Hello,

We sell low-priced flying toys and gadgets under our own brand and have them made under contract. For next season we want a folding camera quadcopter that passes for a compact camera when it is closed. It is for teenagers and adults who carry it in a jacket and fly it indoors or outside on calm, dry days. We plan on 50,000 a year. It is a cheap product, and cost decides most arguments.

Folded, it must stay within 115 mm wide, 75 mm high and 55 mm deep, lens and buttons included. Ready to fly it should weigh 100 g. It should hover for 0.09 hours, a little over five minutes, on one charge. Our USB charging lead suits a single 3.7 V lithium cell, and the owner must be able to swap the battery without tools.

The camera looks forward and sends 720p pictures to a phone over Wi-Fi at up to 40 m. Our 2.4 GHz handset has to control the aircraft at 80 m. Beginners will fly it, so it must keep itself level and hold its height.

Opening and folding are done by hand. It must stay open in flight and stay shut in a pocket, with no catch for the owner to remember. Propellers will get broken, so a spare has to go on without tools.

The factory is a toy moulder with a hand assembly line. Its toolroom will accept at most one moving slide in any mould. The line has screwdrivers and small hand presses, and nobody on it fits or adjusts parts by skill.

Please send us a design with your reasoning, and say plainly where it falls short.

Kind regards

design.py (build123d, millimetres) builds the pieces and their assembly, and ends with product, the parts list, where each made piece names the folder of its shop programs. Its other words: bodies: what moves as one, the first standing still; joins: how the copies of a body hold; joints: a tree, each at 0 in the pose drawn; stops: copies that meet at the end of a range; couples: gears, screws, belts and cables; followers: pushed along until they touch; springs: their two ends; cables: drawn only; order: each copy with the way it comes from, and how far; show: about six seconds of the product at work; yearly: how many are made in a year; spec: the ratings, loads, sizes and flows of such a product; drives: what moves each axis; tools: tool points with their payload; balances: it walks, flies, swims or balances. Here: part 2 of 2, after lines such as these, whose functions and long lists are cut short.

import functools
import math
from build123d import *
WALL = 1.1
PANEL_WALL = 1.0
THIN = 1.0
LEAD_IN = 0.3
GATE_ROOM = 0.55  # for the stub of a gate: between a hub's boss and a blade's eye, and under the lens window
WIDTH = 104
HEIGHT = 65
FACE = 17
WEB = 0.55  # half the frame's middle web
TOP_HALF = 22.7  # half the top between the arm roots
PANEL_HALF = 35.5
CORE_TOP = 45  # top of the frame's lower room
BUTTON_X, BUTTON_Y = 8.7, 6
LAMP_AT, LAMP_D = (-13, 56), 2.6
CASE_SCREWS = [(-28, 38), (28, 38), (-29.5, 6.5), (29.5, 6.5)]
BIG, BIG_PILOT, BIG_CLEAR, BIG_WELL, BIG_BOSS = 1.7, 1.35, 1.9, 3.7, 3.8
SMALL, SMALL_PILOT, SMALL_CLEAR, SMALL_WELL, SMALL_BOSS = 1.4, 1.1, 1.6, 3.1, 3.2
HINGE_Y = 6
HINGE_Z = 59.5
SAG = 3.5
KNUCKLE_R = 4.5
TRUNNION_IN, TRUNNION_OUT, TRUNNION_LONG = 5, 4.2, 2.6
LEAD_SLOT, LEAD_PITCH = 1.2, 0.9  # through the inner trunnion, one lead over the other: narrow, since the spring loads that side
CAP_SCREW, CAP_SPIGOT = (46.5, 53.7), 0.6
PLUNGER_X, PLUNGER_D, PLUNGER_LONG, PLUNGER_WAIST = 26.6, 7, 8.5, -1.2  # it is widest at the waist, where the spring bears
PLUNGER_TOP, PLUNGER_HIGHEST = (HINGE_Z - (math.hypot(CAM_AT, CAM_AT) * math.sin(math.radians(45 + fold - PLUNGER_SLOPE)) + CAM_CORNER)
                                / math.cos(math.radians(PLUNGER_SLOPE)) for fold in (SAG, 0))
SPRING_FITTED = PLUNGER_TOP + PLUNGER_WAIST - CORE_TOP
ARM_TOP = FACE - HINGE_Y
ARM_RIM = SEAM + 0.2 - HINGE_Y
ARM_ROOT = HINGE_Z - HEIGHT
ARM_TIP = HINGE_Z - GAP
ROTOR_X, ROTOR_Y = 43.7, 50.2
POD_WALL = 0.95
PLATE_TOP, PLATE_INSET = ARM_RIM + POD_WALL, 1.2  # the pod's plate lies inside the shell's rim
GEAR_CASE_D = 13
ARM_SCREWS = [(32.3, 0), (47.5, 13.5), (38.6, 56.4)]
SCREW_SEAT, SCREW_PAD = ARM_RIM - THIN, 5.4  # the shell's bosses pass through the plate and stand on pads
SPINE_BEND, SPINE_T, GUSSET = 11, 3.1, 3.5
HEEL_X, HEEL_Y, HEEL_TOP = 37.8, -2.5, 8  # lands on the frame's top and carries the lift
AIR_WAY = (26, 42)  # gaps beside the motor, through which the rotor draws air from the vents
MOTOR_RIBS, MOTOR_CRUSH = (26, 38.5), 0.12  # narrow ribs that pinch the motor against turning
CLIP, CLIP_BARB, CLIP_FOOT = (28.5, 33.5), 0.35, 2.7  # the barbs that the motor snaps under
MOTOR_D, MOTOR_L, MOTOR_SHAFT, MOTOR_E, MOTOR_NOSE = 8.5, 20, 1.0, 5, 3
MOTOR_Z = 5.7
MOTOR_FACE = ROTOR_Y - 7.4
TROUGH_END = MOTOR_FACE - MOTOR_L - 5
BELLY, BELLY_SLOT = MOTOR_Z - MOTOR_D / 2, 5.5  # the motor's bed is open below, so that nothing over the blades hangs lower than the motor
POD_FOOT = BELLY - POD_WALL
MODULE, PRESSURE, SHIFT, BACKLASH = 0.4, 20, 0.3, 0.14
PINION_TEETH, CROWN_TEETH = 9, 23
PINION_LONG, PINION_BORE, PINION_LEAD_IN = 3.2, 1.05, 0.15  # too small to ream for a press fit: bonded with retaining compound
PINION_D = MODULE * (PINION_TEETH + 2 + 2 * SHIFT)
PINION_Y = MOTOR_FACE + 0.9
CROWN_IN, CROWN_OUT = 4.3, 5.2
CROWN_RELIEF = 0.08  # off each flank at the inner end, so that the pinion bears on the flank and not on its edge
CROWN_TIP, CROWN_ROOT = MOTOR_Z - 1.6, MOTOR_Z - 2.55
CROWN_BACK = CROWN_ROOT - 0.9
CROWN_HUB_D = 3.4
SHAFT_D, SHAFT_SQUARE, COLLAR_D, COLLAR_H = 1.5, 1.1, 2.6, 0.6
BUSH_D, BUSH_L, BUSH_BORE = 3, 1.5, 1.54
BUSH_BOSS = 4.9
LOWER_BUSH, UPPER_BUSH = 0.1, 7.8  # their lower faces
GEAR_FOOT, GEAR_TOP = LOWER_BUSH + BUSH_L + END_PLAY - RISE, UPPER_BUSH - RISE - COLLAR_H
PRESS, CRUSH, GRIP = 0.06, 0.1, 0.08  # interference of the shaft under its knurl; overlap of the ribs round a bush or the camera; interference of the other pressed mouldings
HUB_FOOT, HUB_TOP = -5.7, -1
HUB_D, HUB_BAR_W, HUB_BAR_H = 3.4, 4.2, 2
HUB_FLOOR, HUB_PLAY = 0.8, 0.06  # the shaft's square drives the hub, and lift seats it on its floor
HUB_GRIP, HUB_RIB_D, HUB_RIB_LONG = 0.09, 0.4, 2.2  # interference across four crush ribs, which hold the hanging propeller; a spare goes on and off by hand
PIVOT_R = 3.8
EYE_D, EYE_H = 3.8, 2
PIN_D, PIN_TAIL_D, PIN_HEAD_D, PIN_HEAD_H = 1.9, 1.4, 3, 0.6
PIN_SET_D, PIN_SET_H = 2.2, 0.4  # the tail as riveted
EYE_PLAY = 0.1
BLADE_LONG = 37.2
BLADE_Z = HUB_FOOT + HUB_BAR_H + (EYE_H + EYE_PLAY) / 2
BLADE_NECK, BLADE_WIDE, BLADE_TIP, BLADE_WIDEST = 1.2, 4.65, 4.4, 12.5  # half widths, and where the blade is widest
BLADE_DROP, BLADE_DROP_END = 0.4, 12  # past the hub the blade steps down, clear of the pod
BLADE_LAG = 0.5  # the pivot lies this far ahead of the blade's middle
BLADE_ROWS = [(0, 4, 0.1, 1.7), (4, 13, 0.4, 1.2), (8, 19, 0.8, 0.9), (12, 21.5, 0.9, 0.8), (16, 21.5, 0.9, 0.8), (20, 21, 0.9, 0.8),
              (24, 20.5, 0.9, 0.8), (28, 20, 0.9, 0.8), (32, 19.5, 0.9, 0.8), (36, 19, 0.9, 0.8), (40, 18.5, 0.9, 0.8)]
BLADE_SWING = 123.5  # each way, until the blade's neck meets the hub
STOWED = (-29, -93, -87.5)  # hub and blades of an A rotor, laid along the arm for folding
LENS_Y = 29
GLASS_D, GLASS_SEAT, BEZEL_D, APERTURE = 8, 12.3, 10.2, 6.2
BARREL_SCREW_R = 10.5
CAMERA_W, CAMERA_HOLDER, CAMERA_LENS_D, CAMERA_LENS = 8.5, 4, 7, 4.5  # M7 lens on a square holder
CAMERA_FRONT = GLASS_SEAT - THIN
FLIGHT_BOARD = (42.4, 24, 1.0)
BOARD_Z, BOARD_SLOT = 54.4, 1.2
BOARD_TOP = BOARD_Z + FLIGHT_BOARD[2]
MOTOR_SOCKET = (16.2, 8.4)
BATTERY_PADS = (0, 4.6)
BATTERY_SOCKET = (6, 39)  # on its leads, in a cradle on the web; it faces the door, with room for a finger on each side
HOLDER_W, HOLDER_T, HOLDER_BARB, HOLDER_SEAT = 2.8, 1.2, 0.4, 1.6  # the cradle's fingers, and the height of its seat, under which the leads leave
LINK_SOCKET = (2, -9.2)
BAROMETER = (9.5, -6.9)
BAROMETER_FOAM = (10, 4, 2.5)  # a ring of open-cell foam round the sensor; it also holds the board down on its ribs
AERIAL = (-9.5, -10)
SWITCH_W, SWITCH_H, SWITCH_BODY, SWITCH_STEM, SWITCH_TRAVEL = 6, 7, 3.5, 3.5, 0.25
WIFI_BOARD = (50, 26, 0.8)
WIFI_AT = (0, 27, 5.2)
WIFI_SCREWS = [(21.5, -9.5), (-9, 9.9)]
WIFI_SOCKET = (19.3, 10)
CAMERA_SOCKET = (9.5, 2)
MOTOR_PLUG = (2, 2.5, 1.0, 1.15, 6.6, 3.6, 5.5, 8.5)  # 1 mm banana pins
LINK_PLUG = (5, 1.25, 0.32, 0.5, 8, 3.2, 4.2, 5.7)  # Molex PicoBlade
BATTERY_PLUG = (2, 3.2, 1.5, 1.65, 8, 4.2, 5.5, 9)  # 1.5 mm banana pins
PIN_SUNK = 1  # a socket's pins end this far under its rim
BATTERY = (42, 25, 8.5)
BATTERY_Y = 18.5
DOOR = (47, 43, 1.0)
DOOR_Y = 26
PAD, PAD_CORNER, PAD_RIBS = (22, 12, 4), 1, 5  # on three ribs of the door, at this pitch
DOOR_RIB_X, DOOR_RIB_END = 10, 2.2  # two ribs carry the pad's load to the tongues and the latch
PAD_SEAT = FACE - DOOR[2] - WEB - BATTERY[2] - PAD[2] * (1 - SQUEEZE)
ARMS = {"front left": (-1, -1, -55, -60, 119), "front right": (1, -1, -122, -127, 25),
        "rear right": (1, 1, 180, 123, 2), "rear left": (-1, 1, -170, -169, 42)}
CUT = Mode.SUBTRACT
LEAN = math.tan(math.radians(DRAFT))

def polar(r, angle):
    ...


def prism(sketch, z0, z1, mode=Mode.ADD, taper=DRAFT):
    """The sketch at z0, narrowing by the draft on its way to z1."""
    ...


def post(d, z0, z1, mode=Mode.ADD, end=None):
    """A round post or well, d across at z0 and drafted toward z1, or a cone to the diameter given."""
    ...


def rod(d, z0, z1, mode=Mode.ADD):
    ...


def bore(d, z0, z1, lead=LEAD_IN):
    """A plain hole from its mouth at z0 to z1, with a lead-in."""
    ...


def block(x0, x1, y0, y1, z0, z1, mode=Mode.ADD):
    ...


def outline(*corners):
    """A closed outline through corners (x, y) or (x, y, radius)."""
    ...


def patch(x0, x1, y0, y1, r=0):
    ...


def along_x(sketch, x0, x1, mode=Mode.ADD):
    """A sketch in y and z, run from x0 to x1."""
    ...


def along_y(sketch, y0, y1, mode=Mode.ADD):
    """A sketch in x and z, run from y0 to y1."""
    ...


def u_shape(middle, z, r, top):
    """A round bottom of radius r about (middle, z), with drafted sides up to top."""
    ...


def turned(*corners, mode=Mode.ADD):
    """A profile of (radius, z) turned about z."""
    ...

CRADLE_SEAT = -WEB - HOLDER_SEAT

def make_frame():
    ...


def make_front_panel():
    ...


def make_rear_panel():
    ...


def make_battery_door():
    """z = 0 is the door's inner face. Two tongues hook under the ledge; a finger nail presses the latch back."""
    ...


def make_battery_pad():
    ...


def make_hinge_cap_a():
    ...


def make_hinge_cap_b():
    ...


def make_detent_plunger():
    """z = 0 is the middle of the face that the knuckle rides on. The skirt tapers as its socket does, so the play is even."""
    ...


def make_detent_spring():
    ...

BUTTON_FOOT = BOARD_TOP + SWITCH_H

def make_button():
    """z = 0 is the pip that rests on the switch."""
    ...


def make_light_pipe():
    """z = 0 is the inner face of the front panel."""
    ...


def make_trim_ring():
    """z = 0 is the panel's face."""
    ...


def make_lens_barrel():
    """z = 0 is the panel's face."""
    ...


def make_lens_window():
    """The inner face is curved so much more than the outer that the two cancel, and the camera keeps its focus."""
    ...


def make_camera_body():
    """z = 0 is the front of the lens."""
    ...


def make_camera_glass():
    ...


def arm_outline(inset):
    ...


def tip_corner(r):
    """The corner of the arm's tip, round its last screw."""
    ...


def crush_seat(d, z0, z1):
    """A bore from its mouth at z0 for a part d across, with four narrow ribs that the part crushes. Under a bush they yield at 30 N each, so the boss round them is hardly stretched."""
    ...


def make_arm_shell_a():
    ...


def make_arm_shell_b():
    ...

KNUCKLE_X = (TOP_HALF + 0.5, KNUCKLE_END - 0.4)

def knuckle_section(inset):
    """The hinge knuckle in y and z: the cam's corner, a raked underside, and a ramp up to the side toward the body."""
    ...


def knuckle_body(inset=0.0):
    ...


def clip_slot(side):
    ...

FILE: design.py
@functools.cache
def make_motor_pod_a():
    r, case = MOTOR_D / 2, GEAR_CASE_D / 2
    with BuildPart() as pod:
        prism(arm_outline(PLATE_INSET), ARM_RIM, PLATE_TOP, taper=0)
        block(TOP_HALF, KNUCKLE_X[0] + THIN + 0.5, THIN - KNUCKLE_R - 0.06, KNUCKLE_R - THIN + 0.06, 0, ARM_TOP, CUT)
        prism(outline((KNUCKLE_X[1] - 0.05, ARM_ROOT), (WIDTH / 2, ARM_ROOT), (WIDTH / 2, 9), (KNUCKLE_X[1] - 0.05, TRUNNION_OUT / 2 + 0.5)),
              0, ARM_TOP, CUT, taper=0)  # open over the outer trunnion, for its mould half
        add(knuckle_body())
        along_y(u_shape(ROTOR_X, MOTOR_Z, r + POD_WALL - 0.02, ARM_RIM + 0.1), TROUGH_END - 2, ROTOR_Y - 3)
        along_x(outline((TROUGH_END - 3, 0), (TROUGH_END - WALL, 0), (TROUGH_END - WALL - 0.1, ARM_RIM), (TROUGH_END - 3, ARM_RIM)), PANEL_HALF, WIDTH, CUT)
        block(PANEL_HALF, WIDTH, TROUGH_END - 3, ROTOR_Y, 0, BELLY, CUT)
        # the spine that ties the knuckle to the motor's bed, with a gusset at its root
        x, end_x = KNUCKLE_X[1] - 0.1, ROTOR_X + 0.5
        slant = math.atan2(end_x - x, TROUGH_END - SPINE_BEND)
        prism(outline((x, KNUCKLE_R - 0.5), (x, SPINE_BEND, 3), (end_x, TROUGH_END), (end_x - SPINE_T / math.cos(slant), TROUGH_END),
                      (x - SPINE_T, SPINE_BEND + SPINE_T * math.tan(slant / 2), 3 + SPINE_T), (x - SPINE_T, KNUCKLE_R - 0.5)), ARM_RIM, BELLY)
        along_x(outline((KNUCKLE_R - 0.5, BELLY - GUSSET), (SPINE_BEND - 1.5, BELLY), (KNUCKLE_R - 0.5, BELLY)), x - SPINE_T + 0.1, x - 0.1)
        with Locations((ROTOR_X, ROTOR_Y)):
            add(gear_case(case, POD_FOOT - 0.05))
            add(gear_case(case - POD_WALL - 0.02, POD_FOOT + POD_WALL - 0.05), mode=CUT)
            rod(BUSH_BOSS, LOWER_BUSH - 0.7, LOWER_BUSH + BUSH_L - 0.1)
            crush_seat(BUSH_D, LOWER_BUSH + BUSH_L - 0.1, LOWER_BUSH)
            rod(SHAFT_D + 0.8, LOWER_BUSH - 1, LOWER_BUSH, CUT)
        # the motor's bed, the room for its leads, and the pinion's way into the gear case
        for y0, y1, radius in ((MOTOR_FACE - MOTOR_L - 0.05, MOTOR_FACE + 0.02, r), (TROUGH_END, MOTOR_FACE - MOTOR_L - THIN, r - 0.03),
                               (TROUGH_END + 1, MOTOR_FACE - 1, r - 1.2), (MOTOR_FACE - 1, ROTOR_Y - CROWN_IN, 2.65), (MOTOR_FACE + 1.2, ROTOR_Y - 3, r - 0.03)):
            with BuildPart(mode=CUT):
                along_y(u_shape(ROTOR_X, MOTOR_Z, radius, PLATE_TOP + 0.1), y0 - 1, y1 + 1)
                prism(patch(PANEL_HALF, WIDTH, y0 - 0.05, y1 + 0.05), PLATE_TOP + 0.1, BELLY + POD_WALL if y1 < MOTOR_FACE + 1 else 0, Mode.INTERSECT)
        block(ROTOR_X - BELLY_SLOT / 2, ROTOR_X + BELLY_SLOT / 2, MOTOR_FACE - MOTOR_L - 0.05, MOTOR_FACE + 0.02, BELLY, BELLY + 2 * POD_WALL, CUT)
        # two barbs over the motor, each above a slot that frees its mould
        over = math.sqrt(r * r - (r - CLIP_BARB) ** 2)
        for side in (1, -1):
            barb = [(r + 0.01, 0), (r - 0.08, over / 2), (r - CLIP_BARB, over), (r - CLIP_BARB, over + 0.2), (r, over + 1.1), (r + POD_WALL - 0.05, over + 1.1), (r + POD_WALL - 0.05, 0)]
            along_y(outline(*[(ROTOR_X + side * x, MOTOR_Z + z) for x, z in barb]), *CLIP)
            prism(patch(ROTOR_X + side * (r + 0.03), ROTOR_X + side * (r + 0.1 + THIN), CLIP[0] - THIN, CLIP[1] + THIN), ARM_RIM, CLIP_FOOT)
            prism(clip_slot(side), 0, MOTOR_Z, CUT)
            with Locations(*[(ROTOR_X + side * (r - MOTOR_CRUSH + 0.4), y) for y in MOTOR_RIBS]):
                rod(0.8, MOTOR_Z - 1.3, MOTOR_Z + 0.5)
                post(0.8, MOTOR_Z + 0.5, PLATE_TOP, end=0.3)
        # trunnions on their thrust pads
        for x, way, d in ((KNUCKLE_X[0], -1, TRUNNION_IN), (KNUCKLE_X[1], 1, TRUNNION_OUT)):
            prism(patch(x - way * 0.6, x + way * 0.25, -d / 2 - 0.3, d / 2 + 0.3), 0, ARM_RIM - 0.05)
            with Locations(Pos(x, 0, 0) * Rot(0, 90 * way, 0)):
                rod(d + 0.6, -0.6, 0.25)
                turned((0, 0), (d / 2, 0), (d / 2, TRUNNION_LONG - LEAD_IN), (d / 2 - LEAD_IN, TRUNNION_LONG), (0, TRUNNION_LONG))
        add(knuckle_body(THIN), mode=CUT)
        along_x(u_shape(0, -LEAD_PITCH / 2, LEAD_SLOT / 2, PLATE_TOP + 1), TOP_HALF - 4, KNUCKLE_X[0] + 2, CUT)  # the motor leads cross the hinge on its axis
        # the heel, and its root in the knuckle's corner
        crest = [(HEEL_Y, -ARM_ROOT), (HEEL_Y, HEEL_TOP + 1.1), (HEEL_Y - 0.7, HEEL_TOP + 1.1), (ARM_ROOT + 1.2, HEEL_TOP)]
        along_x(outline(*crest, (ARM_ROOT + 0.05, HEEL_TOP), (ARM_ROOT + 0.05, -ARM_ROOT)), KNUCKLE_X[1] - THIN, HEEL_X)
        along_x(outline(*crest, (ARM_ROOT + 1.2, -ARM_ROOT)), ARM_SCREWS[0][0] - 1, KNUCKLE_X[1] - THIN)
        with BuildPart():
            prism(patch(ARM_SCREWS[0][0] - 1.15, KNUCKLE_X[1], -KNUCKLE_R, HEEL_Y + 1), -KNUCKLE_R, PLATE_TOP)
            add(knuckle_body(THIN / 2), mode=Mode.INTERSECT)
        for side in (1, -1):
            prism(patch(ROTOR_X + side * (r + 1.2), ROTOR_X + side * WIDTH / 8, *AIR_WAY, 1), ARM_RIM, PLATE_TOP, CUT, taper=0)
        with BuildPart():
            with Locations(ARM_SCREWS[0]):
                post(SCREW_PAD + 0.2, 0.3 - KNUCKLE_R, PLATE_TOP)
            along_x(knuckle_section(THIN / 2), 0, WIDTH, Mode.INTERSECT)
        with Locations(ARM_SCREWS[0]):
            post(SMALL_WELL + 0.2, -KNUCKLE_R - 0.1, SCREW_SEAT, CUT)
        with Locations(*ARM_SCREWS[1:]):
            rod(SCREW_PAD, SCREW_SEAT, ARM_RIM)
        with Locations((ROTOR_X, ROTOR_Y)):
            rod(GEAR_CASE_D - 2 * POD_WALL - 0.1, SCREW_SEAT, ARM_RIM, CUT)
        block(0, WIDTH, ARM_TIP - WALL, ARM_TIP + 1, 0, ARM_TOP, CUT)
        prism(tip_corner(SMALL_BOSS / 2 + 0.1), ARM_RIM, PLATE_TOP, CUT, taper=0)
        with Locations(*ARM_SCREWS[:2]):
            bore(SMALL_BOSS + 0.15, PLATE_TOP, ARM_RIM, lead=0.1)
        with Locations(*ARM_SCREWS):
            rod(SMALL_CLEAR, SCREW_SEAT, ARM_RIM, CUT)
    return pod.part


@functools.cache
def gear_case(r, foot):
    top = PLATE_TOP + 0.1 if foot > POD_FOOT else PLATE_TOP
    with BuildPart(mode=Mode.PRIVATE) as case:
        turned((0, foot), (r - LEAN * (top - foot), foot, 0.3 if foot > POD_FOOT else 1), (r, top), (0, top))
    return case.part


def make_motor_pod_b():
    return mirror(make_motor_pod_a(), Plane.YZ)


# ---------------------------------------------------------------- drive

PITCH_R = MODULE * PINION_TEETH / 2
BASE_R = PITCH_R * math.cos(math.radians(PRESSURE))


def half_tooth(r):
    """Half the angle of a pinion tooth at radius r, in degrees."""
    involute = lambda a: math.tan(a) - a
    at_pitch = (math.pi / 2 + 2 * SHIFT * math.tan(math.radians(PRESSURE))) / PINION_TEETH
    return math.degrees(at_pitch + involute(math.radians(PRESSURE)) - involute(math.acos(min(BASE_R / r, 1))))


def make_pinion():
    root, tip, step = PITCH_R - (1.25 - SHIFT) * MODULE, PINION_D / 2, 360 / PINION_TEETH
    with BuildPart() as pinion:
        with BuildSketch():
            with BuildLine():
                for a in (90 + k * step for k in range(PINION_TEETH)):
                    for way in (1, -1):
                        Line(polar(root, a + way * half_tooth(BASE_R)), polar(BASE_R, a + way * half_tooth(BASE_R)))
                        ThreePointArc(*[polar(r, a + way * half_tooth(r)) for r in (BASE_R, (BASE_R + tip) / 2, tip)])
                    ThreePointArc(*[polar(tip, a + way * half_tooth(tip)) for way in (-1, 0, 1)])
                    ThreePointArc(polar(root, a + half_tooth(BASE_R)), polar(root, a + step / 2), polar(root, a + step - half_tooth(BASE_R)))
            make_face()
        extrude(amount=PINION_LONG)
        bore(PINION_BORE, 0, PINION_LONG, lead=PINION_LEAD_IN)
    return pinion.part


def crown_gap(r, relief=0):
    """A tooth space of the crown gear at radius r: the rack that the pinion rolls on there."""
    rolling = max(r * PINION_TEETH / CROWN_TEETH, BASE_R * 1.03)
    flank = math.tan(math.acos(BASE_R / rolling))
    half = lambda z: max(rolling * math.radians(half_tooth(rolling)) + BACKLASH / 2 + relief + (z - MOTOR_Z + rolling) * flank, 0.04)
    top = CROWN_TIP + 0.05
    return Plane.XZ.offset(r) * outline((-half(top), top), (-half(CROWN_ROOT), CROWN_ROOT), (half(CROWN_ROOT), CROWN_ROOT), (half(top), top))


def make_crown_gear():
    with BuildPart() as gear:
        turned((0, GEAR_FOOT), (CROWN_HUB_D / 2 - 0.3, GEAR_FOOT), (CROWN_HUB_D / 2, CROWN_BACK), (CROWN_OUT, CROWN_BACK), (CROWN_OUT, CROWN_TIP), (CROWN_IN, CROWN_TIP),
               (CROWN_IN, CROWN_ROOT - 0.05), (CROWN_HUB_D / 2, CROWN_ROOT - 0.05), (CROWN_HUB_D / 2 - 0.05, GEAR_TOP), (0, GEAR_TOP))
        sections = [crown_gap(CROWN_IN - 0.15, CROWN_RELIEF), crown_gap((CROWN_IN + CROWN_OUT) / 2 - 0.2), crown_gap(CROWN_OUT + 0.02)]
        gap = loft(sections, ruled=True, mode=Mode.PRIVATE)
        with PolarLocations(0, CROWN_TEETH):
            add(gap, mode=CUT)
        bore(SHAFT_D - PRESS, GEAR_TOP, GEAR_FOOT, lead=0.2)
    return gear.part


SHAFT_FOOT, SQUARE_TOP, SHAFT_TOP = HUB_FOOT + HUB_FLOOR, HUB_TOP + 0.3, UPPER_BUSH + BUSH_L + 0.3


def shaft_profile():
    """A collar under the upper bush, and a point that leads the gear and the hub on."""
    r = SHAFT_D / 2
    return [(0, SHAFT_FOOT), (r - 0.35, SHAFT_FOOT), (r, SHAFT_FOOT + 0.4), (r, GEAR_TOP), (COLLAR_D / 2, GEAR_TOP),
            (COLLAR_D / 2, GEAR_TOP + COLLAR_H), (r, GEAR_TOP + COLLAR_H), (r, SHAFT_TOP - 0.3), (r - 0.2, SHAFT_TOP), (0, SHAFT_TOP)]


def make_rotor_shaft():
    with BuildPart() as shaft:
        turned(*shaft_profile())
        with PolarLocations(SHAFT_SQUARE / 2, 4):
            block(0, SHAFT_D, -SHAFT_D, SHAFT_D, SHAFT_FOOT, SQUARE_TOP, CUT)
    return shaft.part


def make_bush():
    with BuildPart() as bush:
        rod(BUSH_D, 0, BUSH_L)
        rod(BUSH_BORE, 0, BUSH_L, CUT)
        chamfer(bush.edges().filter_by(GeomType.CIRCLE), 0.1)
    return bush.part


def make_motor_can():
    with BuildPart() as can:
        rod(MOTOR_D, 0, -MOTOR_L)
        fillet(can.edges().group_by(Axis.Z)[-1], 0.4)
        rod(MOTOR_NOSE, 0, 0.5)
        rod(MOTOR_D - 1, -MOTOR_L, 0.4 - MOTOR_L, CUT)  # the rear cap lies inside the rim
        with PolarLocations(MOTOR_D * 0.3, 3, 90):
            rod(0.7, 0, -0.6, CUT)
        rod(MOTOR_SHAFT + 0.06, 0.5, 2 - MOTOR_L, CUT)
    return can.part


def make_motor_shaft():
    with BuildPart() as shaft:
        rod(MOTOR_SHAFT, MOTOR_E, 3 - MOTOR_L)
        chamfer(shaft.edges().group_by(Axis.Z)[-1], 0.1)
    return shaft.part


# ---------------------------------------------------------------- propeller

BAR_TOP = HUB_FOOT + HUB_BAR_H


def make_rotor_hub():
    with BuildPart() as hub:
        with BuildSketch(Plane.XY.offset(HUB_FOOT)):
            SlotCenterToCenter(2 * PIVOT_R, HUB_BAR_W)
        extrude(amount=HUB_BAR_H)
        fillet(hub.faces().sort_by(Axis.Z)[0].edges(), 0.4)
        post(HUB_D, BAR_TOP, HUB_TOP)
        half = (SHAFT_SQUARE + HUB_PLAY) / 2
        block(-half, half, -half, half, SHAFT_FOOT, HUB_TOP, CUT)
        chamfer(hub.faces().sort_by(Axis.Z)[-1].inner_wires()[0].edges(), 0.2)
        with PolarLocations((SHAFT_SQUARE - HUB_GRIP + HUB_RIB_D) / 2, 4):
            rod(HUB_RIB_D, SHAFT_FOOT, SHAFT_FOOT + HUB_RIB_LONG)
        with PolarLocations(PIVOT_R, 2):
            rod(EYE_D + 2 * GATE_ROOM, BAR_TOP, HUB_TOP, CUT)
            rod(PIN_TAIL_D + 0.05, HUB_FOOT, BAR_TOP, CUT)
            rod(PIN_SET_D + 0.3, HUB_FOOT, HUB_FOOT + PIN_SET_H, CUT)
    return hub.part


def blade_line(row, y, side):
    """A point of a blade's section: on its upper (1) or lower (-1) face, or midway (0)."""
    x, pitch, camber, thick = row
    across, drop = (y / 5.5) ** 2, BLADE_DROP * math.sin(math.pi / 2 * min(x / BLADE_DROP_END, 1)) ** 2
    return x, y, y * math.tan(math.radians(pitch)) - drop + camber * (1.05 - across) + side * thick / 2 * (1 - 0.3 * across)


@functools.cache
def make_blade_a():
    """For a rotor that turns anticlockwise seen from above: the edge at +y leads."""
    with BuildPart() as blade:
        sections = []
        for row in BLADE_ROWS:
            with BuildLine(mode=Mode.PRIVATE) as section:
                for side in (1, -1):
                    ThreePointArc(*[blade_line(row, y, side) for y in (-5.5, 0, 5.5)])
                    Line(blade_line(row, side * 5.5, 1), blade_line(row, side * 5.5, -1))
            sections.append(Face(section.wire()))
        loft(sections)
        with BuildSketch(Plane.XY.offset(-5)) as plan:
            with BuildLine():
                for edge in (1, -1):
                    neck, wide, tip = edge * BLADE_NECK, edge * BLADE_WIDE - BLADE_LAG, edge * BLADE_TIP - BLADE_LAG
                    Spline((0.5, neck), (2.3, neck * 1.15), (4.5, wide * 0.55), (8, wide * 0.89), (BLADE_WIDEST, wide), tangents=((1, 0), (1, 0)))
                    Line((BLADE_WIDEST, wide), (BLADE_LONG, tip))
                Line((0.5, BLADE_NECK), (0.5, -BLADE_NECK))
                Line((BLADE_LONG, BLADE_TIP - BLADE_LAG), (BLADE_LONG, -BLADE_TIP - BLADE_LAG))
            make_face()
            fillet(plan.vertices().group_by(Axis.X)[-1], 1.2)
        extrude(amount=10, mode=Mode.INTERSECT)
        rod(EYE_D, -EYE_H / 2, EYE_H / 2)
        bore(PIN_D + 0.15, EYE_H / 2, -EYE_H / 2, lead=0.15)
    return blade.part


def make_blade_b():
    return mirror(make_blade_a(), Plane.XZ)


def pin_profile(riveted):
    """A shoulder rivet; z = 0 is its shoulder, on the hub's bar."""
    r, tail, grip, top = PIN_D / 2, PIN_TAIL_D / 2, HUB_BAR_H - PIN_SET_H, EYE_H + EYE_PLAY
    free = grip + PIN_SET_H * (PIN_SET_D / PIN_TAIL_D) ** 2
    end = [(0, -HUB_BAR_H), (PIN_SET_D / 2, -HUB_BAR_H), (PIN_SET_D / 2, -grip), (tail, -grip)] if riveted else [(0, -free), (tail, -free)]
    return [*end, (tail, 0), (r, 0), (r, top), (PIN_HEAD_D / 2, top), (PIN_HEAD_D / 2, top + 0.3), (PIN_HEAD_D / 2 - 0.4, top + PIN_HEAD_H), (0, top + PIN_HEAD_H)]


def make_blade_pin():
    with BuildPart() as pin:
        turned(*pin_profile(riveted=True))
    return pin.part


# ---------------------------------------------------------------- electrics and screws

def poles(kind):
    return [(k - (kind[0] - 1) / 2) * kind[1] for k in range(kind[0])]


MOTOR_SOCKETS = [(side * MOTOR_SOCKET[0], end * MOTOR_SOCKET[1]) for side, end, *_ in ARMS.values()]


def make_flight_board():
    w, d, t = FLIGHT_BOARD
    with BuildPart() as board:
        prism(patch(-w / 2, w / 2, -d / 2, d / 2, 1), 0, t, taper=0)
        for kind, places in ((MOTOR_PLUG, MOTOR_SOCKETS), (BATTERY_PLUG, [BATTERY_PADS]), (LINK_PLUG, [LINK_SOCKET])):
            with Locations(*[(x + pole, y) for x, y in places for pole in poles(kind)]):
                rod(kind[3], 0, t, CUT)
    return board.part


def make_wifi_board():
    w, d, t = WIFI_BOARD
    with BuildPart() as board:
        prism(patch(-w / 2, w / 2, -d / 2, d / 2, 1), 0, t, taper=0)
        with Locations(*WIFI_SCREWS):
            rod(2, 0, t, CUT)
        with Locations(*[(WIFI_SOCKET[0] + pole, WIFI_SOCKET[1]) for pole in poles(LINK_PLUG)]):
            rod(LINK_PLUG[3], 0, t, CUT)
    return board.part


def socket(kind):
    """A shrouded header that stands on z = 0, with a key slot in one wall."""
    _, _, pin, _, w, d, h, _ = kind
    with BuildPart(mode=Mode.PRIVATE) as header:
        block(-w / 2, w / 2, -d / 2, d / 2, 0, h)
        block(0.5 - w / 2, w / 2 - 0.5, 0.5 - d / 2, d / 2 - 0.5, 1.2, h, CUT)
        block(-0.6, 0.6, 0, d, h / 2, h, CUT)
        with Locations(*[(x, 0) for x in poles(kind)]):
            rod(pin, -1.8, h - PIN_SUNK)
    return header.part


def plug(kind):
    _, pitch, pin, _, w, d, h, top = kind
    with BuildPart(mode=Mode.PRIVATE) as housing:
        block(0.49 - w / 2, w / 2 - 0.49, 0.49 - d / 2, d / 2 - 0.49, 1.2, h)
        chamfer(housing.faces().sort_by(Axis.Z)[0].edges(), 0.25)
        block(0.49 - w / 2, w / 2 - 0.49, -d / 2, d / 2, h, top)
        block(-0.5, 0.5, 0, d / 2, h / 2 + 0.2, h)  # the key
        with Locations(*[(x, 0) for x in poles(kind)]):
            rod(pin - 0.02, 0, h, CUT)
            rod(0.6 * pitch, h - PIN_SUNK, top, CUT)  # room for the lead and its crimp
    return housing.part


def make_motor_socket():
    return socket(MOTOR_PLUG)


def make_motor_plug():
    return plug(MOTOR_PLUG)


def make_link_socket():
    return socket(LINK_PLUG)


def make_link_plug():
    return plug(LINK_PLUG)


def make_battery_socket():
    return socket(BATTERY_PLUG)


def make_battery_plug():
    return plug(BATTERY_PLUG)


def make_camera_socket():
    """A 24-way flat cable socket, 0.5 pitch; its mouth looks toward -x."""
    with BuildPart() as body:
        block(-2.8, 2.8, -8, 8, 0, 2)
        block(-2.8, 0.5, -6.3, 6.3, 0.8, 1.2, CUT)
    return body.part


def make_switch_body():
    half = SWITCH_W / 2
    with BuildPart() as body:
        block(-half, half, -half, half, 0, SWITCH_BODY)
        rod(SWITCH_STEM + 0.1, SWITCH_BODY, SWITCH_BODY - 0.8 - SWITCH_TRAVEL, CUT)
        with GridLocations(7.4, 4.5, 2, 2):
            block(-0.8, 0.8, -0.35, 0.35, 0, 0.3)
    return body.part


def make_switch_stem():
    with BuildPart() as stem:
        rod(SWITCH_STEM, SWITCH_BODY - 0.8, SWITCH_H)
        chamfer(stem.faces().sort_by(Axis.Z)[-1].edges(), 0.15)
    return stem.part


def make_barometer_foam():
    with BuildPart() as foam:
        rod(BAROMETER_FOAM[0], 0, BAROMETER_FOAM[2])
        rod(BAROMETER_FOAM[1], 0, BAROMETER_FOAM[2], CUT)
    return foam.part


def make_battery_cell():
    w, h, t = BATTERY
    with BuildPart() as cell:
        block(-w / 2, w / 2 - 4.5, -h / 2, h / 2, 0, t)
        fillet(cell.edges().filter_by(Axis.X), 2.4)
        fillet(cell.faces().sort_by(Axis.X)[0].edges(), 1)
    return cell.part


def make_battery_guard():
    """The cell's protection board under its tape."""
    w, h, t = BATTERY
    with BuildPart() as guard:
        block(w / 2 - 4.5, w / 2, 0.5 - h / 2, h / 2 - 0.5, 2, t - 2)
        fillet(guard.faces().sort_by(Axis.X)[-1].edges(), 0.5)
    return guard.part


def tapping_screw(d, length):
    head, high = round(1.9 * d, 1), 0.82 * d
    with BuildPart(mode=Mode.PRIVATE) as screw:
        turned((0, -length), (0.15, -length), (d / 2, 0.8 * d - length), (d / 2, 0), (head / 2, 0), (head / 2, high, 0.45 * d), (0, high))
        with PolarLocations(0, 2, angular_range=180):
            block(-0.45 * d, 0.45 * d, -0.11 * d, 0.11 * d, 0.35 * high, high, CUT)
    return screw.part


def make_case_screw():
    return tapping_screw(BIG, 12)


def make_short_screw():
    return tapping_screw(BIG, 5)


def make_arm_screw():
    return tapping_screw(SMALL, 4)


# ---------------------------------------------------------------- places

FRONT = Rot(90, 0, 0)
REAR = Rot(0, 0, 180) * FRONT
FLIP = Rot(180, 0, 0)
LENS = FRONT * Pos(0, LENS_Y, FACE)
WIFI = FRONT * Pos(*WIFI_AT)
WIFI_TOP = WIFI * Pos(0, 0, WIFI_BOARD[2])
CELL = REAR * Pos(0, BATTERY_Y, WEB)
DOOR_PLACE = REAR * Pos(0, DOOR_Y, FACE - DOOR[2])
BUTTONS = {"shutter": -BUTTON_X, "power": BUTTON_X}
MOTOR_PORTS = [Pos(x, y, BOARD_Z) * FLIP for x, y in MOTOR_SOCKETS]
BATTERY_PORT = Plane((BATTERY_SOCKET[0], -CRADLE_SEAT, BATTERY_SOCKET[1]), x_dir=(0, 0, 1), z_dir=(0, 1, 0)).location
LINK_PORTS = [Pos(*LINK_SOCKET, BOARD_Z) * FLIP, WIFI_TOP * Pos(*WIFI_SOCKET)]


class Arm:
    """Where the pieces of one arm lie. A arms (hand 1) turn their rotors anticlockwise; B arms are their mirror images."""

    def __init__(self, number, name):
        self.number, self.name = number, name
        self.side, self.end, self.hub_angle, *self.blade_angles = ARMS[name]
        self.hand, self.heading = self.side * self.end, 90 - 90 * self.end
        self.letter, self.copy = "A" if self.hand > 0 else "B", (number + 1) // 2
        self.place = Pos(0, self.end * HINGE_Y, HINGE_Z) * Rot(0, 0, self.heading) * Rot(-SAG, 0, 0)
        self.rotor = self.place * Pos(self.hand * ROTOR_X, ROTOR_Y, 0)
        self.motor = self.place * Pos(self.hand * ROTOR_X, MOTOR_FACE, MOTOR_Z) * Rot(-90, 0, 0)
        self.hub = self.rotor * Rot(0, 0, self.hub_angle - self.heading)
        self.pins = [self.hub * Rot(0, 0, 180 * k) * Pos(PIVOT_R, 0, BAR_TOP) for k in (0, 1)]
        self.swings = [wrap(angle - self.hub_angle - 180 * k) for k, angle in enumerate(self.blade_angles)]
        self.blades = [pin * Pos(0, 0, BLADE_Z - BAR_TOP) * Rot(0, 0, swing) for pin, swing in zip(self.pins, self.swings)]
        self.screws = [self.place * Pos(self.hand * x, y, SCREW_SEAT) * FLIP for x, y in ARM_SCREWS]
        self.face = FRONT if self.end < 0 else REAR
        self.plunger = Pos(self.side * PLUNGER_X, self.end * HINGE_Y, 0) * Rot(0, 0, self.heading)


def wrap(angle):
    return (angle + 180) % 360 - 180


def at(place, x=0, y=0, z=0):
    return [round(v, 3) for v in (place * Pos(x, y, z)).position]


def way(place, x=0, y=0, z=0):
    return [round(b - a, 5) for a, b in zip(place.position, (place * Pos(x, y, z)).position)]


arms = [Arm(number, name) for number, name in enumerate(ARMS, 1)]
arms_a, arms_b = arms[0::2], arms[1::2]

if __name__ == "__main__":
    shell_a, shell_b, pod_a, pod_b = make_arm_shell_a(), make_arm_shell_b(), make_motor_pod_a(), make_motor_pod_b()
    cap_a, cap_b, blade_a, blade_b = make_hinge_cap_a(), make_hinge_cap_b(), make_blade_a(), make_blade_b()
    can, motor_shaft, pinion, gear, shaft, bush = make_motor_can(), make_motor_shaft(), make_pinion(), make_crown_gear(), make_rotor_shaft(), make_bush()
    hub, pin, plunger, spring, button = make_rotor_hub(), make_blade_pin(), make_detent_plunger(), make_detent_spring(), make_button()
    switch_body, switch_stem, motor_socket, motor_plug = make_switch_body(), make_switch_stem(), make_motor_socket(), make_motor_plug()
    link_socket, link_plug = make_link_socket(), make_link_plug()
    case_screw, short_screw, arm_screw = make_case_screw(), make_short_screw(), make_arm_screw()
    assembly = Compound(children=[
        FRONT * make_frame(),  # Frame-1
        FRONT * make_front_panel(),  # Front panel-1
        REAR * make_rear_panel(),  # Rear panel-1
        DOOR_PLACE * make_battery_door(),  # Battery door-1
        DOOR_PLACE * Pos(0, BATTERY_Y - DOOR_Y, -PAD_SEAT - PAD[2]) * make_battery_pad(),  # Battery pad-1
        *[arm.face * cap_a for arm in arms_b],  # Hinge cap A
        *[arm.face * cap_b for arm in arms_a],  # Hinge cap B
        *[arm.plunger * Pos(0, 0, PLUNGER_TOP) * plunger for arm in arms],  # Detent plunger
        *[arm.plunger * Pos(0, 0, CORE_TOP) * spring for arm in arms],  # Detent spring
        *[Pos(x, BUTTON_Y, BUTTON_FOOT) * button for x in BUTTONS.values()],  # Button
        FRONT * Pos(*LAMP_AT, FACE - PANEL_WALL) * make_light_pipe(),  # Light pipe-1
        LENS * make_trim_ring(),  # Trim ring-1
        LENS * make_lens_barrel(),  # Lens barrel-1
        LENS * Pos(0, 0, GLASS_SEAT) * make_lens_window(),  # Lens window-1
        LENS * Pos(0, 0, CAMERA_FRONT) * make_camera_body(),  # Camera module-1
        LENS * Pos(0, 0, CAMERA_FRONT) * make_camera_glass(),  # Camera lens-1
        *[arm.place * shell_a for arm in arms_a],  # Arm shell A
        *[arm.place * shell_b for arm in arms_b],  # Arm shell B
        *[arm.place * pod_a for arm in arms_a],  # Motor pod A
        *[arm.place * pod_b for arm in arms_b],  # Motor pod B
        *[arm.motor * can for arm in arms],  # Motor can
        *[arm.motor * motor_shaft for arm in arms],  # Motor shaft
        *[arm.motor * Pos(0, 0, PINION_Y - MOTOR_FACE) * pinion for arm in arms],  # Pinion
        *[arm.rotor * gear for arm in arms],  # Crown gear
        *[arm.hub * shaft for arm in arms],  # Rotor shaft
        *[arm.rotor * Pos(0, 0, z) * bush for arm in arms for z in (LOWER_BUSH, UPPER_BUSH)],  # Bush
        *[arm.hub * hub for arm in arms],  # Rotor hub
        *[place * blade_a for arm in arms_a for place in arm.blades],  # Blade A
        *[place * blade_b for arm in arms_b for place in arm.blades],  # Blade B
        *[place * pin for arm in arms for place in arm.pins],  # Blade pin
        Pos(0, 0, BOARD_Z) * make_flight_board(),  # Flight board-1
        Pos(*BAROMETER, BOARD_TOP) * make_barometer_foam(),  # Barometer foam-1
        *[Pos(x, BUTTON_Y, BOARD_TOP) * switch_body for x in BUTTONS.values()],  # Switch body
        *[Pos(x, BUTTON_Y, BOARD_TOP) * switch_stem for x in BUTTONS.values()],  # Switch stem
        *[port * motor_socket for port in MOTOR_PORTS],  # Motor socket
        *[port * motor_plug for port in MOTOR_PORTS],  # Motor plug
        *[port * link_socket for port in LINK_PORTS],  # Link socket
        *[port * link_plug for port in LINK_PORTS],  # Link plug
        BATTERY_PORT * make_battery_socket(),  # Battery socket-1
        BATTERY_PORT * make_battery_plug(),  # Battery plug-1
        WIFI * make_wifi_board(),  # WiFi board-1
        WIFI_TOP * Pos(*CAMERA_SOCKET) * make_camera_socket(),  # Camera socket-1
        CELL * make_battery_cell(),  # Battery cell-1
        CELL * make_battery_guard(),  # Battery protection-1
        *[REAR * Pos(x, y, WEB + THIN) * case_screw for x, y in CASE_SCREWS],  # Case screw
        *[arm.face * Pos(-arm.hand * CAP_SCREW[0], CAP_SCREW[1], HINGE_Y + CAP_SPIGOT + THIN) * short_screw for arm in arms],  # Cap screw
        *[LENS * Pos(side * BARREL_SCREW_R, 0, -PANEL_WALL) * FLIP * short_screw for side in (1, -1)],  # Barrel screw
        *[WIFI_TOP * Pos(x, y) * short_screw for x, y in WIFI_SCREWS],  # Board screw
        *[place * arm_screw for arm in arms for place in arm.screws],  # Arm screw
    ])


# ---------------------------------------------------------------- product

def made(folder, material="ABS", finish="#222327 plastic", **more):
    return {"folder": folder, "material": material, "finish": finish, **more}


def bought(name, material, finish, grams):
    return {"bought": name, "material": material, "finish": finish, "grams": grams}


MOTOR = "coreless motor 8.5 x 20, shaft 1, 3.7 V, 2 A rated, 55000 rpm, 8.6 A stalled, with brass pinion bonded on"
SWITCH = "tactile switch 6 x 6 x 7, surface mount, 1.6 N"
CAMERA = "camera module OV2640, 2 MP, M7 wide-angle lens, 24-way flat cable, 2.8 V 0.15 W"
LIPO = "lithium polymer pouch cell 852540, 3.7 V, 650 mAh, 25C, with protection board (16 A cut-out), fuse link and thermistor"

pieces = {
    "Frame": made("frame"), "Front panel": made("front_panel"), "Rear panel": made("rear_panel"), "Battery door": made("battery_door"),
    "Hinge cap A": made("hinge_cap_a"), "Hinge cap B": made("hinge_cap_b"), "Button": made("button"), "Lens barrel": made("lens_barrel"),
    "Arm shell A": made("arm_shell_a"), "Arm shell B": made("arm_shell_b"), "Motor pod A": made("motor_pod_a"), "Motor pod B": made("motor_pod_b"),
    "Trim ring": made("trim_ring", finish="silver paint"),
    "Lens window": made("lens_window", "acrylic", "clear"), "Light pipe": made("light_pipe", "acrylic", "clear"),
    "Detent plunger": made("detent_plunger", "acetal (POM)"), "Detent spring": made("detent_spring", "spring steel", "steel"),
    "Pinion": bought(MOTOR, "brass C360", "brass", 0.27), "Crown gear": made("crown_gear", "acetal (POM)", "white plastic"),
    "Rotor shaft": made("rotor_shaft", "stainless steel 304", "steel"), "Rotor hub": made("rotor_hub", "PA6"),
    "Blade A": made("blade_a", "PA6"), "Blade B": made("blade_b", "PA6"),
    "Blade pin": made("blade_pin", "cold-heading steel C10C", "blackened steel", set=True),
    "Battery pad": made("battery_pad", "self-adhesive foam", "black foam"), "Barometer foam": made("barometer_foam", "self-adhesive foam", "black foam"),
    "Flight board": made("flight_board", "FR4", "blue"), "WiFi board": made("wifi_board", "FR4", "green"),
    "Motor can": bought(MOTOR, "steel, nickel plated", "nickel", 5.0), "Motor shaft": bought(MOTOR, "stainless steel", "steel", 0.14),
    "Bush": bought("sintered bronze bush 1.5 x 3 x 1.5, oiled", "sintered bronze", "bronze", 0.05),
    "Switch body": bought(SWITCH, "pa6", "black plastic", 0.25), "Switch stem": bought(SWITCH, "pom", "grey plastic", 0.05),
    "Camera module": bought(CAMERA, "plastic", "black plastic", 0.9), "Camera lens": bought(CAMERA, "glass", "#3b3657 plastic", 0.05),
    "Battery cell": bought(LIPO, "foil pouch, lithium polymer", "silver foil", 16.5),
    "Battery protection": bought(LIPO, "circuit board under polyimide tape", "yellow tape", 0.8),
    "Motor socket": bought("keyed board header, 2 poles, 1 mm pins, 9 A, 15 A peak", "pa66", "white plastic", 0.2),
    "Motor plug": bought("keyed plug, 2 poles, 1 mm contacts, 9 A, 15 A peak", "pa66", "white plastic", 0.25),
    "Link socket": bought("PicoBlade header 53047, 5 poles", "pa66", "white plastic", 0.1),
    "Link plug": bought("PicoBlade plug 51021, 5 poles", "pa66", "white plastic", 0.08),
    "Battery socket": bought("keyed in-line battery socket, 2 poles, 1.5 mm pins, 15 A, 30 A peak", "pa66", "white plastic", 0.35),
    "Battery plug": bought("keyed battery plug, 2 poles, 1.5 mm contacts, 15 A, 30 A peak", "pa66", "white plastic", 0.45),
    "Camera socket": bought("flat cable connector FH12, 24 poles, 0.5 pitch", "lcp", "beige plastic", 0.25),
    "Case screw": {"bought": "TAPPING 1.7x12"}, "Cap screw": {"bought": "TAPPING 1.7x5"}, "Barrel screw": {"bought": "TAPPING 1.7x5"},
    "Board screw": {"bought": "TAPPING 1.7x5"}, "Arm screw": {"bought": "TAPPING 1.4x4"},
}

bodies, joints, stops, couples, followers, springs, drives, cables = {"body": ["Frame-1"]}, [], [], [], [], [], [], []

joins = [["Trim ring-1", "Front panel-1", "press"], ["Lens window-1", "Lens barrel-1", "press"], ["Camera module-1", "Lens barrel-1", "press"],
         ["Light pipe-1", "Front panel-1", "press"], ["Battery door-1", "Rear panel-1", "snap"], ["Battery pad-1", "Battery door-1", "glue"],
         ["Barometer foam-1", "Flight board-1", "glue"], ["Battery socket-1", "Frame-1", "snap"], ["Battery plug-1", "Battery socket-1", "press"],
         ["Link socket-1", "Flight board-1", "solder"], ["Link socket-2", "WiFi board-1", "solder"], ["Camera socket-1", "WiFi board-1", "solder"],
         ["Link plug-1", "Link socket-1", "press"], ["Link plug-2", "Link socket-2", "press"], ["Battery protection-1", "Battery cell-1", "glue"]]
ABOVE, BELOW, AHEAD, BEHIND, LEFT, RIGHT = [0, 0, 1], [0, 0, -1], [0, -1, 0], [0, 1, 0], [-1, 0, 0], [1, 0, 0]
RATIO = CROWN_TEETH / PINION_TEETH
sub_assemblies, arm_steps, rotor_steps, stow = [], [], [], {}


def put(copies, source=None, travel=20):
    step = {"put": [copies] if isinstance(copies, str) else copies}
    return {**step, "from": source, "travel": travel} if source else step


def lead(d, colour, *through):
    cables.append({"d": d, "finish": f"{colour} pvc", "through": [list(point) for point in through]})


def terminal(port, kind, pole, heading):
    return "body", at(port, pole, 0, kind[6] - PIN_SUNK), heading


for arm in arms:
    n, name, up, down = arm.number, arm.name, way(arm.place, z=1), way(arm.place, z=-1)
    shell, pod, cap = f"Arm shell {arm.letter}-{arm.copy}", f"Motor pod {arm.letter}-{arm.copy}", f"Hinge cap {'B' if arm.hand > 0 else 'A'}-{arm.copy}"
    lower, upper, screws = f"Bush-{2 * n - 1}", f"Bush-{2 * n}", [f"Arm screw-{3 * n - k}" for k in (2, 1, 0)]
    blades, pins = [f"Blade {arm.letter}-{2 * arm.copy - k}" for k in (1, 0)], [f"Blade pin-{2 * n - k}" for k in (1, 0)]
    can, motor_shaft, pinion, gear, shaft, hub, plunger = (f"{piece}-{n}" for piece in (
        "Motor can", "Motor shaft", "Pinion", "Crown gear", "Rotor shaft", "Rotor hub", "Detent plunger"))
    limb, rotor, motor, detent, fold = (f"{name} {word}" for word in ("arm", "rotor", "motor", "detent", "fold"))
    bodies.update({limb: [shell, pod, can, lower, upper, *screws], rotor: [shaft, gear, hub, *pins], motor: [motor_shaft, pinion], detent: [plunger]})
    joins += [[lower, pod, "press"], [upper, shell, "press"], [can, pod, "snap"], [pinion, motor_shaft, "glue"], [gear, shaft, "press"], [hub, shaft, "press"],
              *[[pin, hub, "stake"] for pin in pins], [f"Motor socket-{n}", "Flight board-1", "solder"], [f"Motor plug-{n}", f"Motor socket-{n}", "press"]]

    # The hub is turned across the arm and the blades laid along it before the arm goes into its pocket. Nothing latches: they only make room.
    hub_turn = wrap(arm.hand * (STOWED[0] + 90) - 90 + arm.heading - arm.hub_angle)
    parked = {rotor: hub_turn}
    for k in (0, 1):
        blade = f"{name} blade {k + 1}"
        parked[blade] = arm.hand * wrap(STOWED[k + 1] - STOWED[0] - 180 * k) - arm.swings[k]
        bodies[blade] = [blades[k]]
    stow.update(parked)
    joints += [
        {"name": fold, "type": "hinge", "on": "body", "moves": limb, "at": at(arm.place, arm.hand * PLUNGER_X), "axis": [-arm.end, 0, 0],
         "range": [-SAG, 90 - SAG], "after": parked, "holds_by": [plunger, pod]},
        {"name": rotor, "type": "hinge", "on": limb, "moves": rotor, "at": at(arm.rotor, z=GEAR_FOOT), "axis": up},
        {"name": motor, "type": "hinge", "on": limb, "moves": motor, "at": at(arm.motor), "axis": way(arm.motor, z=1)},
        {"name": detent, "type": "slide", "on": "body", "moves": detent, "at": at(arm.plunger, z=PLUNGER_TOP), "axis": BELOW,
         "range": [PLUNGER_TOP - PLUNGER_HIGHEST, PLUNGER_TOP - PLUNGER_LONG - CORE_TOP]},
        *[{"name": f"{name} blade {k + 1}", "type": "hinge", "on": rotor, "moves": f"{name} blade {k + 1}", "at": at(arm.blades[k]), "axis": up,
           "range": [-BLADE_SWING - arm.swings[k], BLADE_SWING - arm.swings[k]], "holds_by": "load"} for k in (0, 1)]]
    stops += [{"joint": fold, "at": -SAG, "between": [pod, "Frame-1"]}, {"joint": fold, "at": 90 - SAG, "between": [shell, "Frame-1"]}]
    couples.append({"follows": motor, "drive": rotor, "ratio": -RATIO, "between": [pinion, gear]})
    followers.append({"joint": detent, "between": [plunger, pod], "toward": -1})
    springs.append({"copy": f"Detent spring-{n}", "from": ["body", at(arm.plunger, z=CORE_TOP)], "to": [detent, at(arm.plunger, z=CORE_TOP + SPRING_FITTED)]})
    # 0.63 mN m an ampere through 23 : 9 at 85 %: 2 A steady, 6.6 A at the most that the controller allows. From a 3.7 V cell behind 50 milliohm
    # a rotor hovers at 9800 rpm on 1.85 A, and gives 38 g of thrust at 11500 rpm on 2.6 A.
    drives.append({"joint": rotor, "by": [can, motor_shaft], "rated": 0.0027, "peak": 0.009, "speed": 69000, "brake": False})

    sub_assemblies += [
        {"group": f"{name} spindle", "steps": [put(shaft), put(gear, down, 16)]},
        {"group": f"{name} shell", "steps": [put(shell), put(upper, down, 8)]},
        {"group": limb, "steps": [put(pod), put(lower, up, 10), put(f"@{name} spindle", up), put([can, motor_shaft, pinion], up), put(f"@{name} shell", up), put(screws, down)]},
        {"group": f"{name} propeller", "steps": [put(hub), put(blades, up, 10), put(pins, up, 12)]}]
    out = [0, arm.end, 0]
    arm_steps += [put(f"Detent spring-{n}", ABOVE, 25), put(plunger, ABOVE, 25), put(f"@{limb}", out, 25),
                  {"put": [cap], "path": [[0, arm.end * 3, 0], [arm.side * 25, 0, 0]]}, put(f"Cap screw-{n}", out, 10),
                  {"put": [f"Motor plug-{n}"], "path": [[0, 0, -5.2], [0, arm.end * 15, 0]]}]
    rotor_steps.append(put(f"@{name} propeller", down, 8))

for n, (name, x) in enumerate(BUTTONS.items(), 1):
    bodies[f"{name} button"] = [f"Button-{n}", f"Switch stem-{n}"]
    joins += [[f"Switch body-{n}", "Flight board-1", "solder"], [f"Button-{n}", f"Switch stem-{n}", "rests"]]
    joints.append({"name": f"{name} button", "type": "slide", "on": "body", "moves": f"{name} button", "at": [x, BUTTON_Y, HEIGHT], "axis": BELOW,
                   "range": [0, SWITCH_TRAVEL], "holds_by": [f"Switch stem-{n}", f"Switch body-{n}"]})

# Supply rails
#   VBAT 3.7 V (3.0 to 4.2), 6 A in hover, 11 A at full thrust, cut out at 16 A: the cell and its protection, 20 AWG leads and the 15 A in-line plug,
#   to the flight board's planes. The board is bought with the battery leads and their socket soldered on.
#   2.8 V, 0.1 A: regulator U5 on the flight board, for the controller, six-axis sensor, barometer, radio and status lamp; it lies under the troughs
#   that the motors pull in VBAT, so the sensors' supply stays quiet.
#   3.8 V, 0.4 A: step-up converter U5 on the Wi-Fi board (from 2 V in), fed from VBAT by the five-wire link (1 A) and enabled by the flight board's 2.8 V.
#   3.3 V for the radio module, 2.8 V and 1.2 V for the camera: regulators behind it.
# Loads and inputs
#   Four motors, 1.85 A each in hover, 2.6 A at full thrust and 8.6 A stalled: low-side MOSFETs Q1 to Q4 (22 A) with flyback diodes, 9 A sockets J1 to J4,
#   two 26 AWG leads through each hollow trunnion. Each has a 10 milliohm shunt (R19 to R22), read through a filter by an analogue input of the controller,
#   which holds a starting motor to 6.6 A and the four together to 14 A, and cuts one that stays over 4 A for 0.2 s, and the other three with it.
#   Camera: 24-way flat cable to the Wi-Fi board. Shutter button: SW1, to the controller. No brakes, encoders or fans.
#   Power button: SW2 starts the regulator and the controller holds it on; a second press drops the rail, and pull-downs shut all four MOSFETs.
for arm, port in zip(arms, MOTOR_PORTS):
    limb, rear = f"{arm.name} arm", MOTOR_FACE - MOTOR_L
    for k, colour in zip((1, -1), ("blue", "red") if arm.hand > 0 else ("black", "white")):  # plus on the outer pole; red and blue motors turn clockwise
        on_arm = lambda x, y, z, dx, dy, dz: (limb, at(arm.place, arm.hand * x, y, z), way(arm.place, arm.hand * dx, dy, dz))
        on_body = lambda x, y, z, dx, dy, dz: ("body", [arm.side * x, arm.end * y, z], [arm.side * dx, arm.end * dy, dz])
        x, loop = MOTOR_SOCKET[0] - k * MOTOR_PLUG[1] / 2, FLIGHT_BOARD[1] / 2 + 2
        foot, r, level = BOARD_Z - MOTOR_PLUG[7], (loop - MOTOR_SOCKET[1]) / 2, HINGE_Z + k * LEAD_PITCH / 2
        lead(0.8, colour,
             on_arm(ROTOR_X + k * 1.2, rear + 0.4, MOTOR_Z, 0, -1, 0), on_arm(ROTOR_X - 0.8 + k * 0.6, TROUGH_END - 1, 8.3, -0.45, -1, 0),
             on_arm(36 + k * 0.35, 9 - k * 0.35, 8.3, -1, -0.65, 0), on_arm(30.4 + k * 0.1, 4.4 - k * 0.55, 8.4, -1, -1.1, -0.15),
             on_arm(27.7 - k * 0.1, 0.75 - k * 0.55, 3.9, -0.1, -0.35, -1), on_arm(24.3, 0, k * LEAD_PITCH / 2, -1, 0, 0),
             on_body(TOP_HALF - 2, HINGE_Y, level, -1, 0, 0), on_body(x, loop - 3, level, 0, 1, 0), on_body(x, loop, level - 3, 0, 0, -1),
             on_body(x, loop, foot - 0.5, 0, 0, -1), on_body(x, loop - r, foot - 0.5 - r, 0, -1, 0), on_body(x, MOTOR_SOCKET[1], foot - 0.5, 0, 0, 1),
             on_body(x, MOTOR_SOCKET[1], BOARD_Z - MOTOR_PLUG[6] + PIN_SUNK, 0, 0, 1))
for pole, colour in zip(poles(BATTERY_PLUG), ("red", "black")):
    # from the cell to its plug, in a bow that lets the plug be drawn, and from the socket's pins to the flight board
    (x, y, z), bend = at(BATTERY_PORT, pole, 0, BATTERY_PLUG[7]), 4.1
    lead(1.3, colour, ("body", at(CELL, BATTERY[0] / 2 - 2.3 + pole / 2, BATTERY[1] / 2 - 0.5, BATTERY[2] / 2), ABOVE),
         ("body", [-DOOR_RIB_X - 2, y - 3.5, z], [1, 0.6, 0]), ("body", [x - bend, y + bend, z], RIGHT), ("body", [x, y, z], AHEAD),
         terminal(BATTERY_PORT, BATTERY_PLUG, pole, AHEAD))
    y, r = WEB + HOLDER_SEAT / 2, bend + BATTERY_PLUG[1] / 2 - pole
    lead(1.3, colour, ("body", [x, y, z], LEFT), ("body", [x - 3.3, y, z], LEFT), ("body", [x - 3.3 - r, y, z + r], ABOVE),
         ("body", [BATTERY_PADS[0] + pole, BATTERY_PADS[1], BOARD_Z], ABOVE))
for pole, colour in zip(poles(LINK_PLUG), ("red", "black", "yellow", "green", "white")):
    start = at(LINK_PORTS[1], pole, 0, LINK_PLUG[7])
    lead(0.6, colour, terminal(LINK_PORTS[1], LINK_PLUG, pole, AHEAD), ("body", start, AHEAD), ("body", [start[0] - 0.8, start[1] - 2.3, start[2] + 2.3], [-0.6, 0, 1]),
         ("body", [pole + 8.5, -11.6, 41.8 + pole * 0.3], [-1, 0.4, 0.25]), ("body", at(LINK_PORTS[0], pole, 0, LINK_PLUG[7]), ABOVE),
         terminal(LINK_PORTS[0], LINK_PLUG, pole, ABOVE))
# The camera's flat cable lies in a fold, which lets the front panel be lifted aside.
lead(0.3, "orange", ("body", at(LENS, z=CAMERA_FRONT - CAMERA_LENS - CAMERA_HOLDER), BEHIND), ("body", [0, -16, LENS_Y], BEHIND),
     ("body", [-2, -14, LENS_Y], LEFT), ("body", [-20, -14, LENS_Y], LEFT), ("body", [-21, -13, LENS_Y], BEHIND), ("body", [-20, -12, LENS_Y], RIGHT),
     ("body", [1, -12, LENS_Y], RIGHT), ("body", at(WIFI_TOP, CAMERA_SOCKET[0] - 2.8, CAMERA_SOCKET[1], 1), RIGHT), ("body", at(WIFI_TOP, *CAMERA_SOCKET, 1), RIGHT))
lead(0.7, "grey", ("body", [*AERIAL, BOARD_TOP], ABOVE), ("body", [AERIAL[0] + 6, AERIAL[1] - 3, BOARD_TOP + 6], RIGHT),
     ("body", [AERIAL[0] + 26, AERIAL[1] - 3, BOARD_TOP + 6], RIGHT))  # aerial, a quarter wave long

order = [
    *sub_assemblies,
    {"group": "flight board", "steps": [
        put("Flight board-1"), put(["Switch body-1", "Switch stem-1"], ABOVE), put(["Switch body-2", "Switch stem-2"], ABOVE),
        put([*[f"Motor socket-{arm.number}" for arm in arms], "Link socket-1"], BELOW), put("Barometer foam-1", ABOVE, 8)]},
    {"group": "wifi board", "steps": [put("WiFi board-1"), put(["Camera socket-1", "Link socket-2"], AHEAD)]},
    {"group": "lens", "steps": [put("Lens barrel-1"), put("Lens window-1", AHEAD), put(["Camera module-1", "Camera lens-1"], BEHIND)]},
    {"group": "front", "steps": [put("Front panel-1"), put("Trim ring-1", AHEAD), put("Light pipe-1", BEHIND), put("@lens", AHEAD),
                                 put(["Barrel screw-1", "Barrel screw-2"], BEHIND)]},
    {"group": "door", "steps": [put("Battery door-1"), put("Battery pad-1", AHEAD)]},
    put("Frame-1"),
    {"put": ["Button-1", "Button-2"], "path": [[0, 0, -3], [0, 20, 0]]},
    put("@flight board", BEHIND, 30), put("Battery socket-1", BEHIND, 15),
    put("@wifi board", AHEAD), put(["Board screw-1", "Board screw-2"], AHEAD),
    put("Link plug-2", AHEAD), {"put": ["Link plug-1"], "path": [[0, 0, -4], [0, -15, 0]]},
    *arm_steps,
    put("@front", AHEAD, 70), put("Rear panel-1", BEHIND, 70), put([f"Case screw-{k + 1}" for k in range(len(CASE_SCREWS))], BEHIND, 32),
    *rotor_steps,
    put(["Battery cell-1", "Battery protection-1"], BEHIND, 25), put("Battery plug-1", BEHIND, 15),
    {"put": ["@door"], "turn": {"at": at(DOOR_PLACE, 0, -DOOR[1] / 2, DOOR[2]), "axis": [-1, 0, 0], "angle": 25}, "path": [[0, 0.8, 2], [0, 20, 0]]}]

straight = {f"{arm.name} blade {k + 1}": -arm.swings[k] for arm in arms for k in (0, 1)}
folds = lambda angle: {f"{arm.name} fold": angle for arm in arms}
spin = lambda turns: {f"{arm.name} rotor": arm.hand * 360 * turns + stow[f"{arm.name} rotor"] for arm in arms}
show = [
    {"move": stow, "seconds": 0.7}, {"move": folds(90 - SAG), "seconds": 1.1}, {"move": folds(0), "seconds": 1.1},
    {"move": {"power button": SWITCH_TRAVEL}, "seconds": 0.2}, {"move": {"power button": 0}, "seconds": 0.2},
    {"move": {**straight, **folds(-SAG)}, "seconds": 0.5}, {"move": spin(5), "seconds": 2, "steady": True},
    {"move": {**spin(6), "shutter button": SWITCH_TRAVEL}, "seconds": 0.4, "steady": True},
    {"move": {**spin(7), "shutter button": 0}, "seconds": 0.4, "steady": True}]

product = {
    "name": "F6 folding camera quadcopter", "yearly": 50000, "pieces": pieces, "bodies": bodies, "joins": joins, "joints": joints, "stops": stops,
    "couples": couples, "followers": followers, "springs": springs, "drives": drives, "cables": cables, "order": order, "show": show, "balances": True,
    "tools": [{"on": "Camera module-1", "at": at(LENS, z=CAMERA_FRONT), "payload_kg": 0}],
    "spec": {"grams": 100, "volts": 3.7, "watts": 22, "run_hours": 0.09},
}
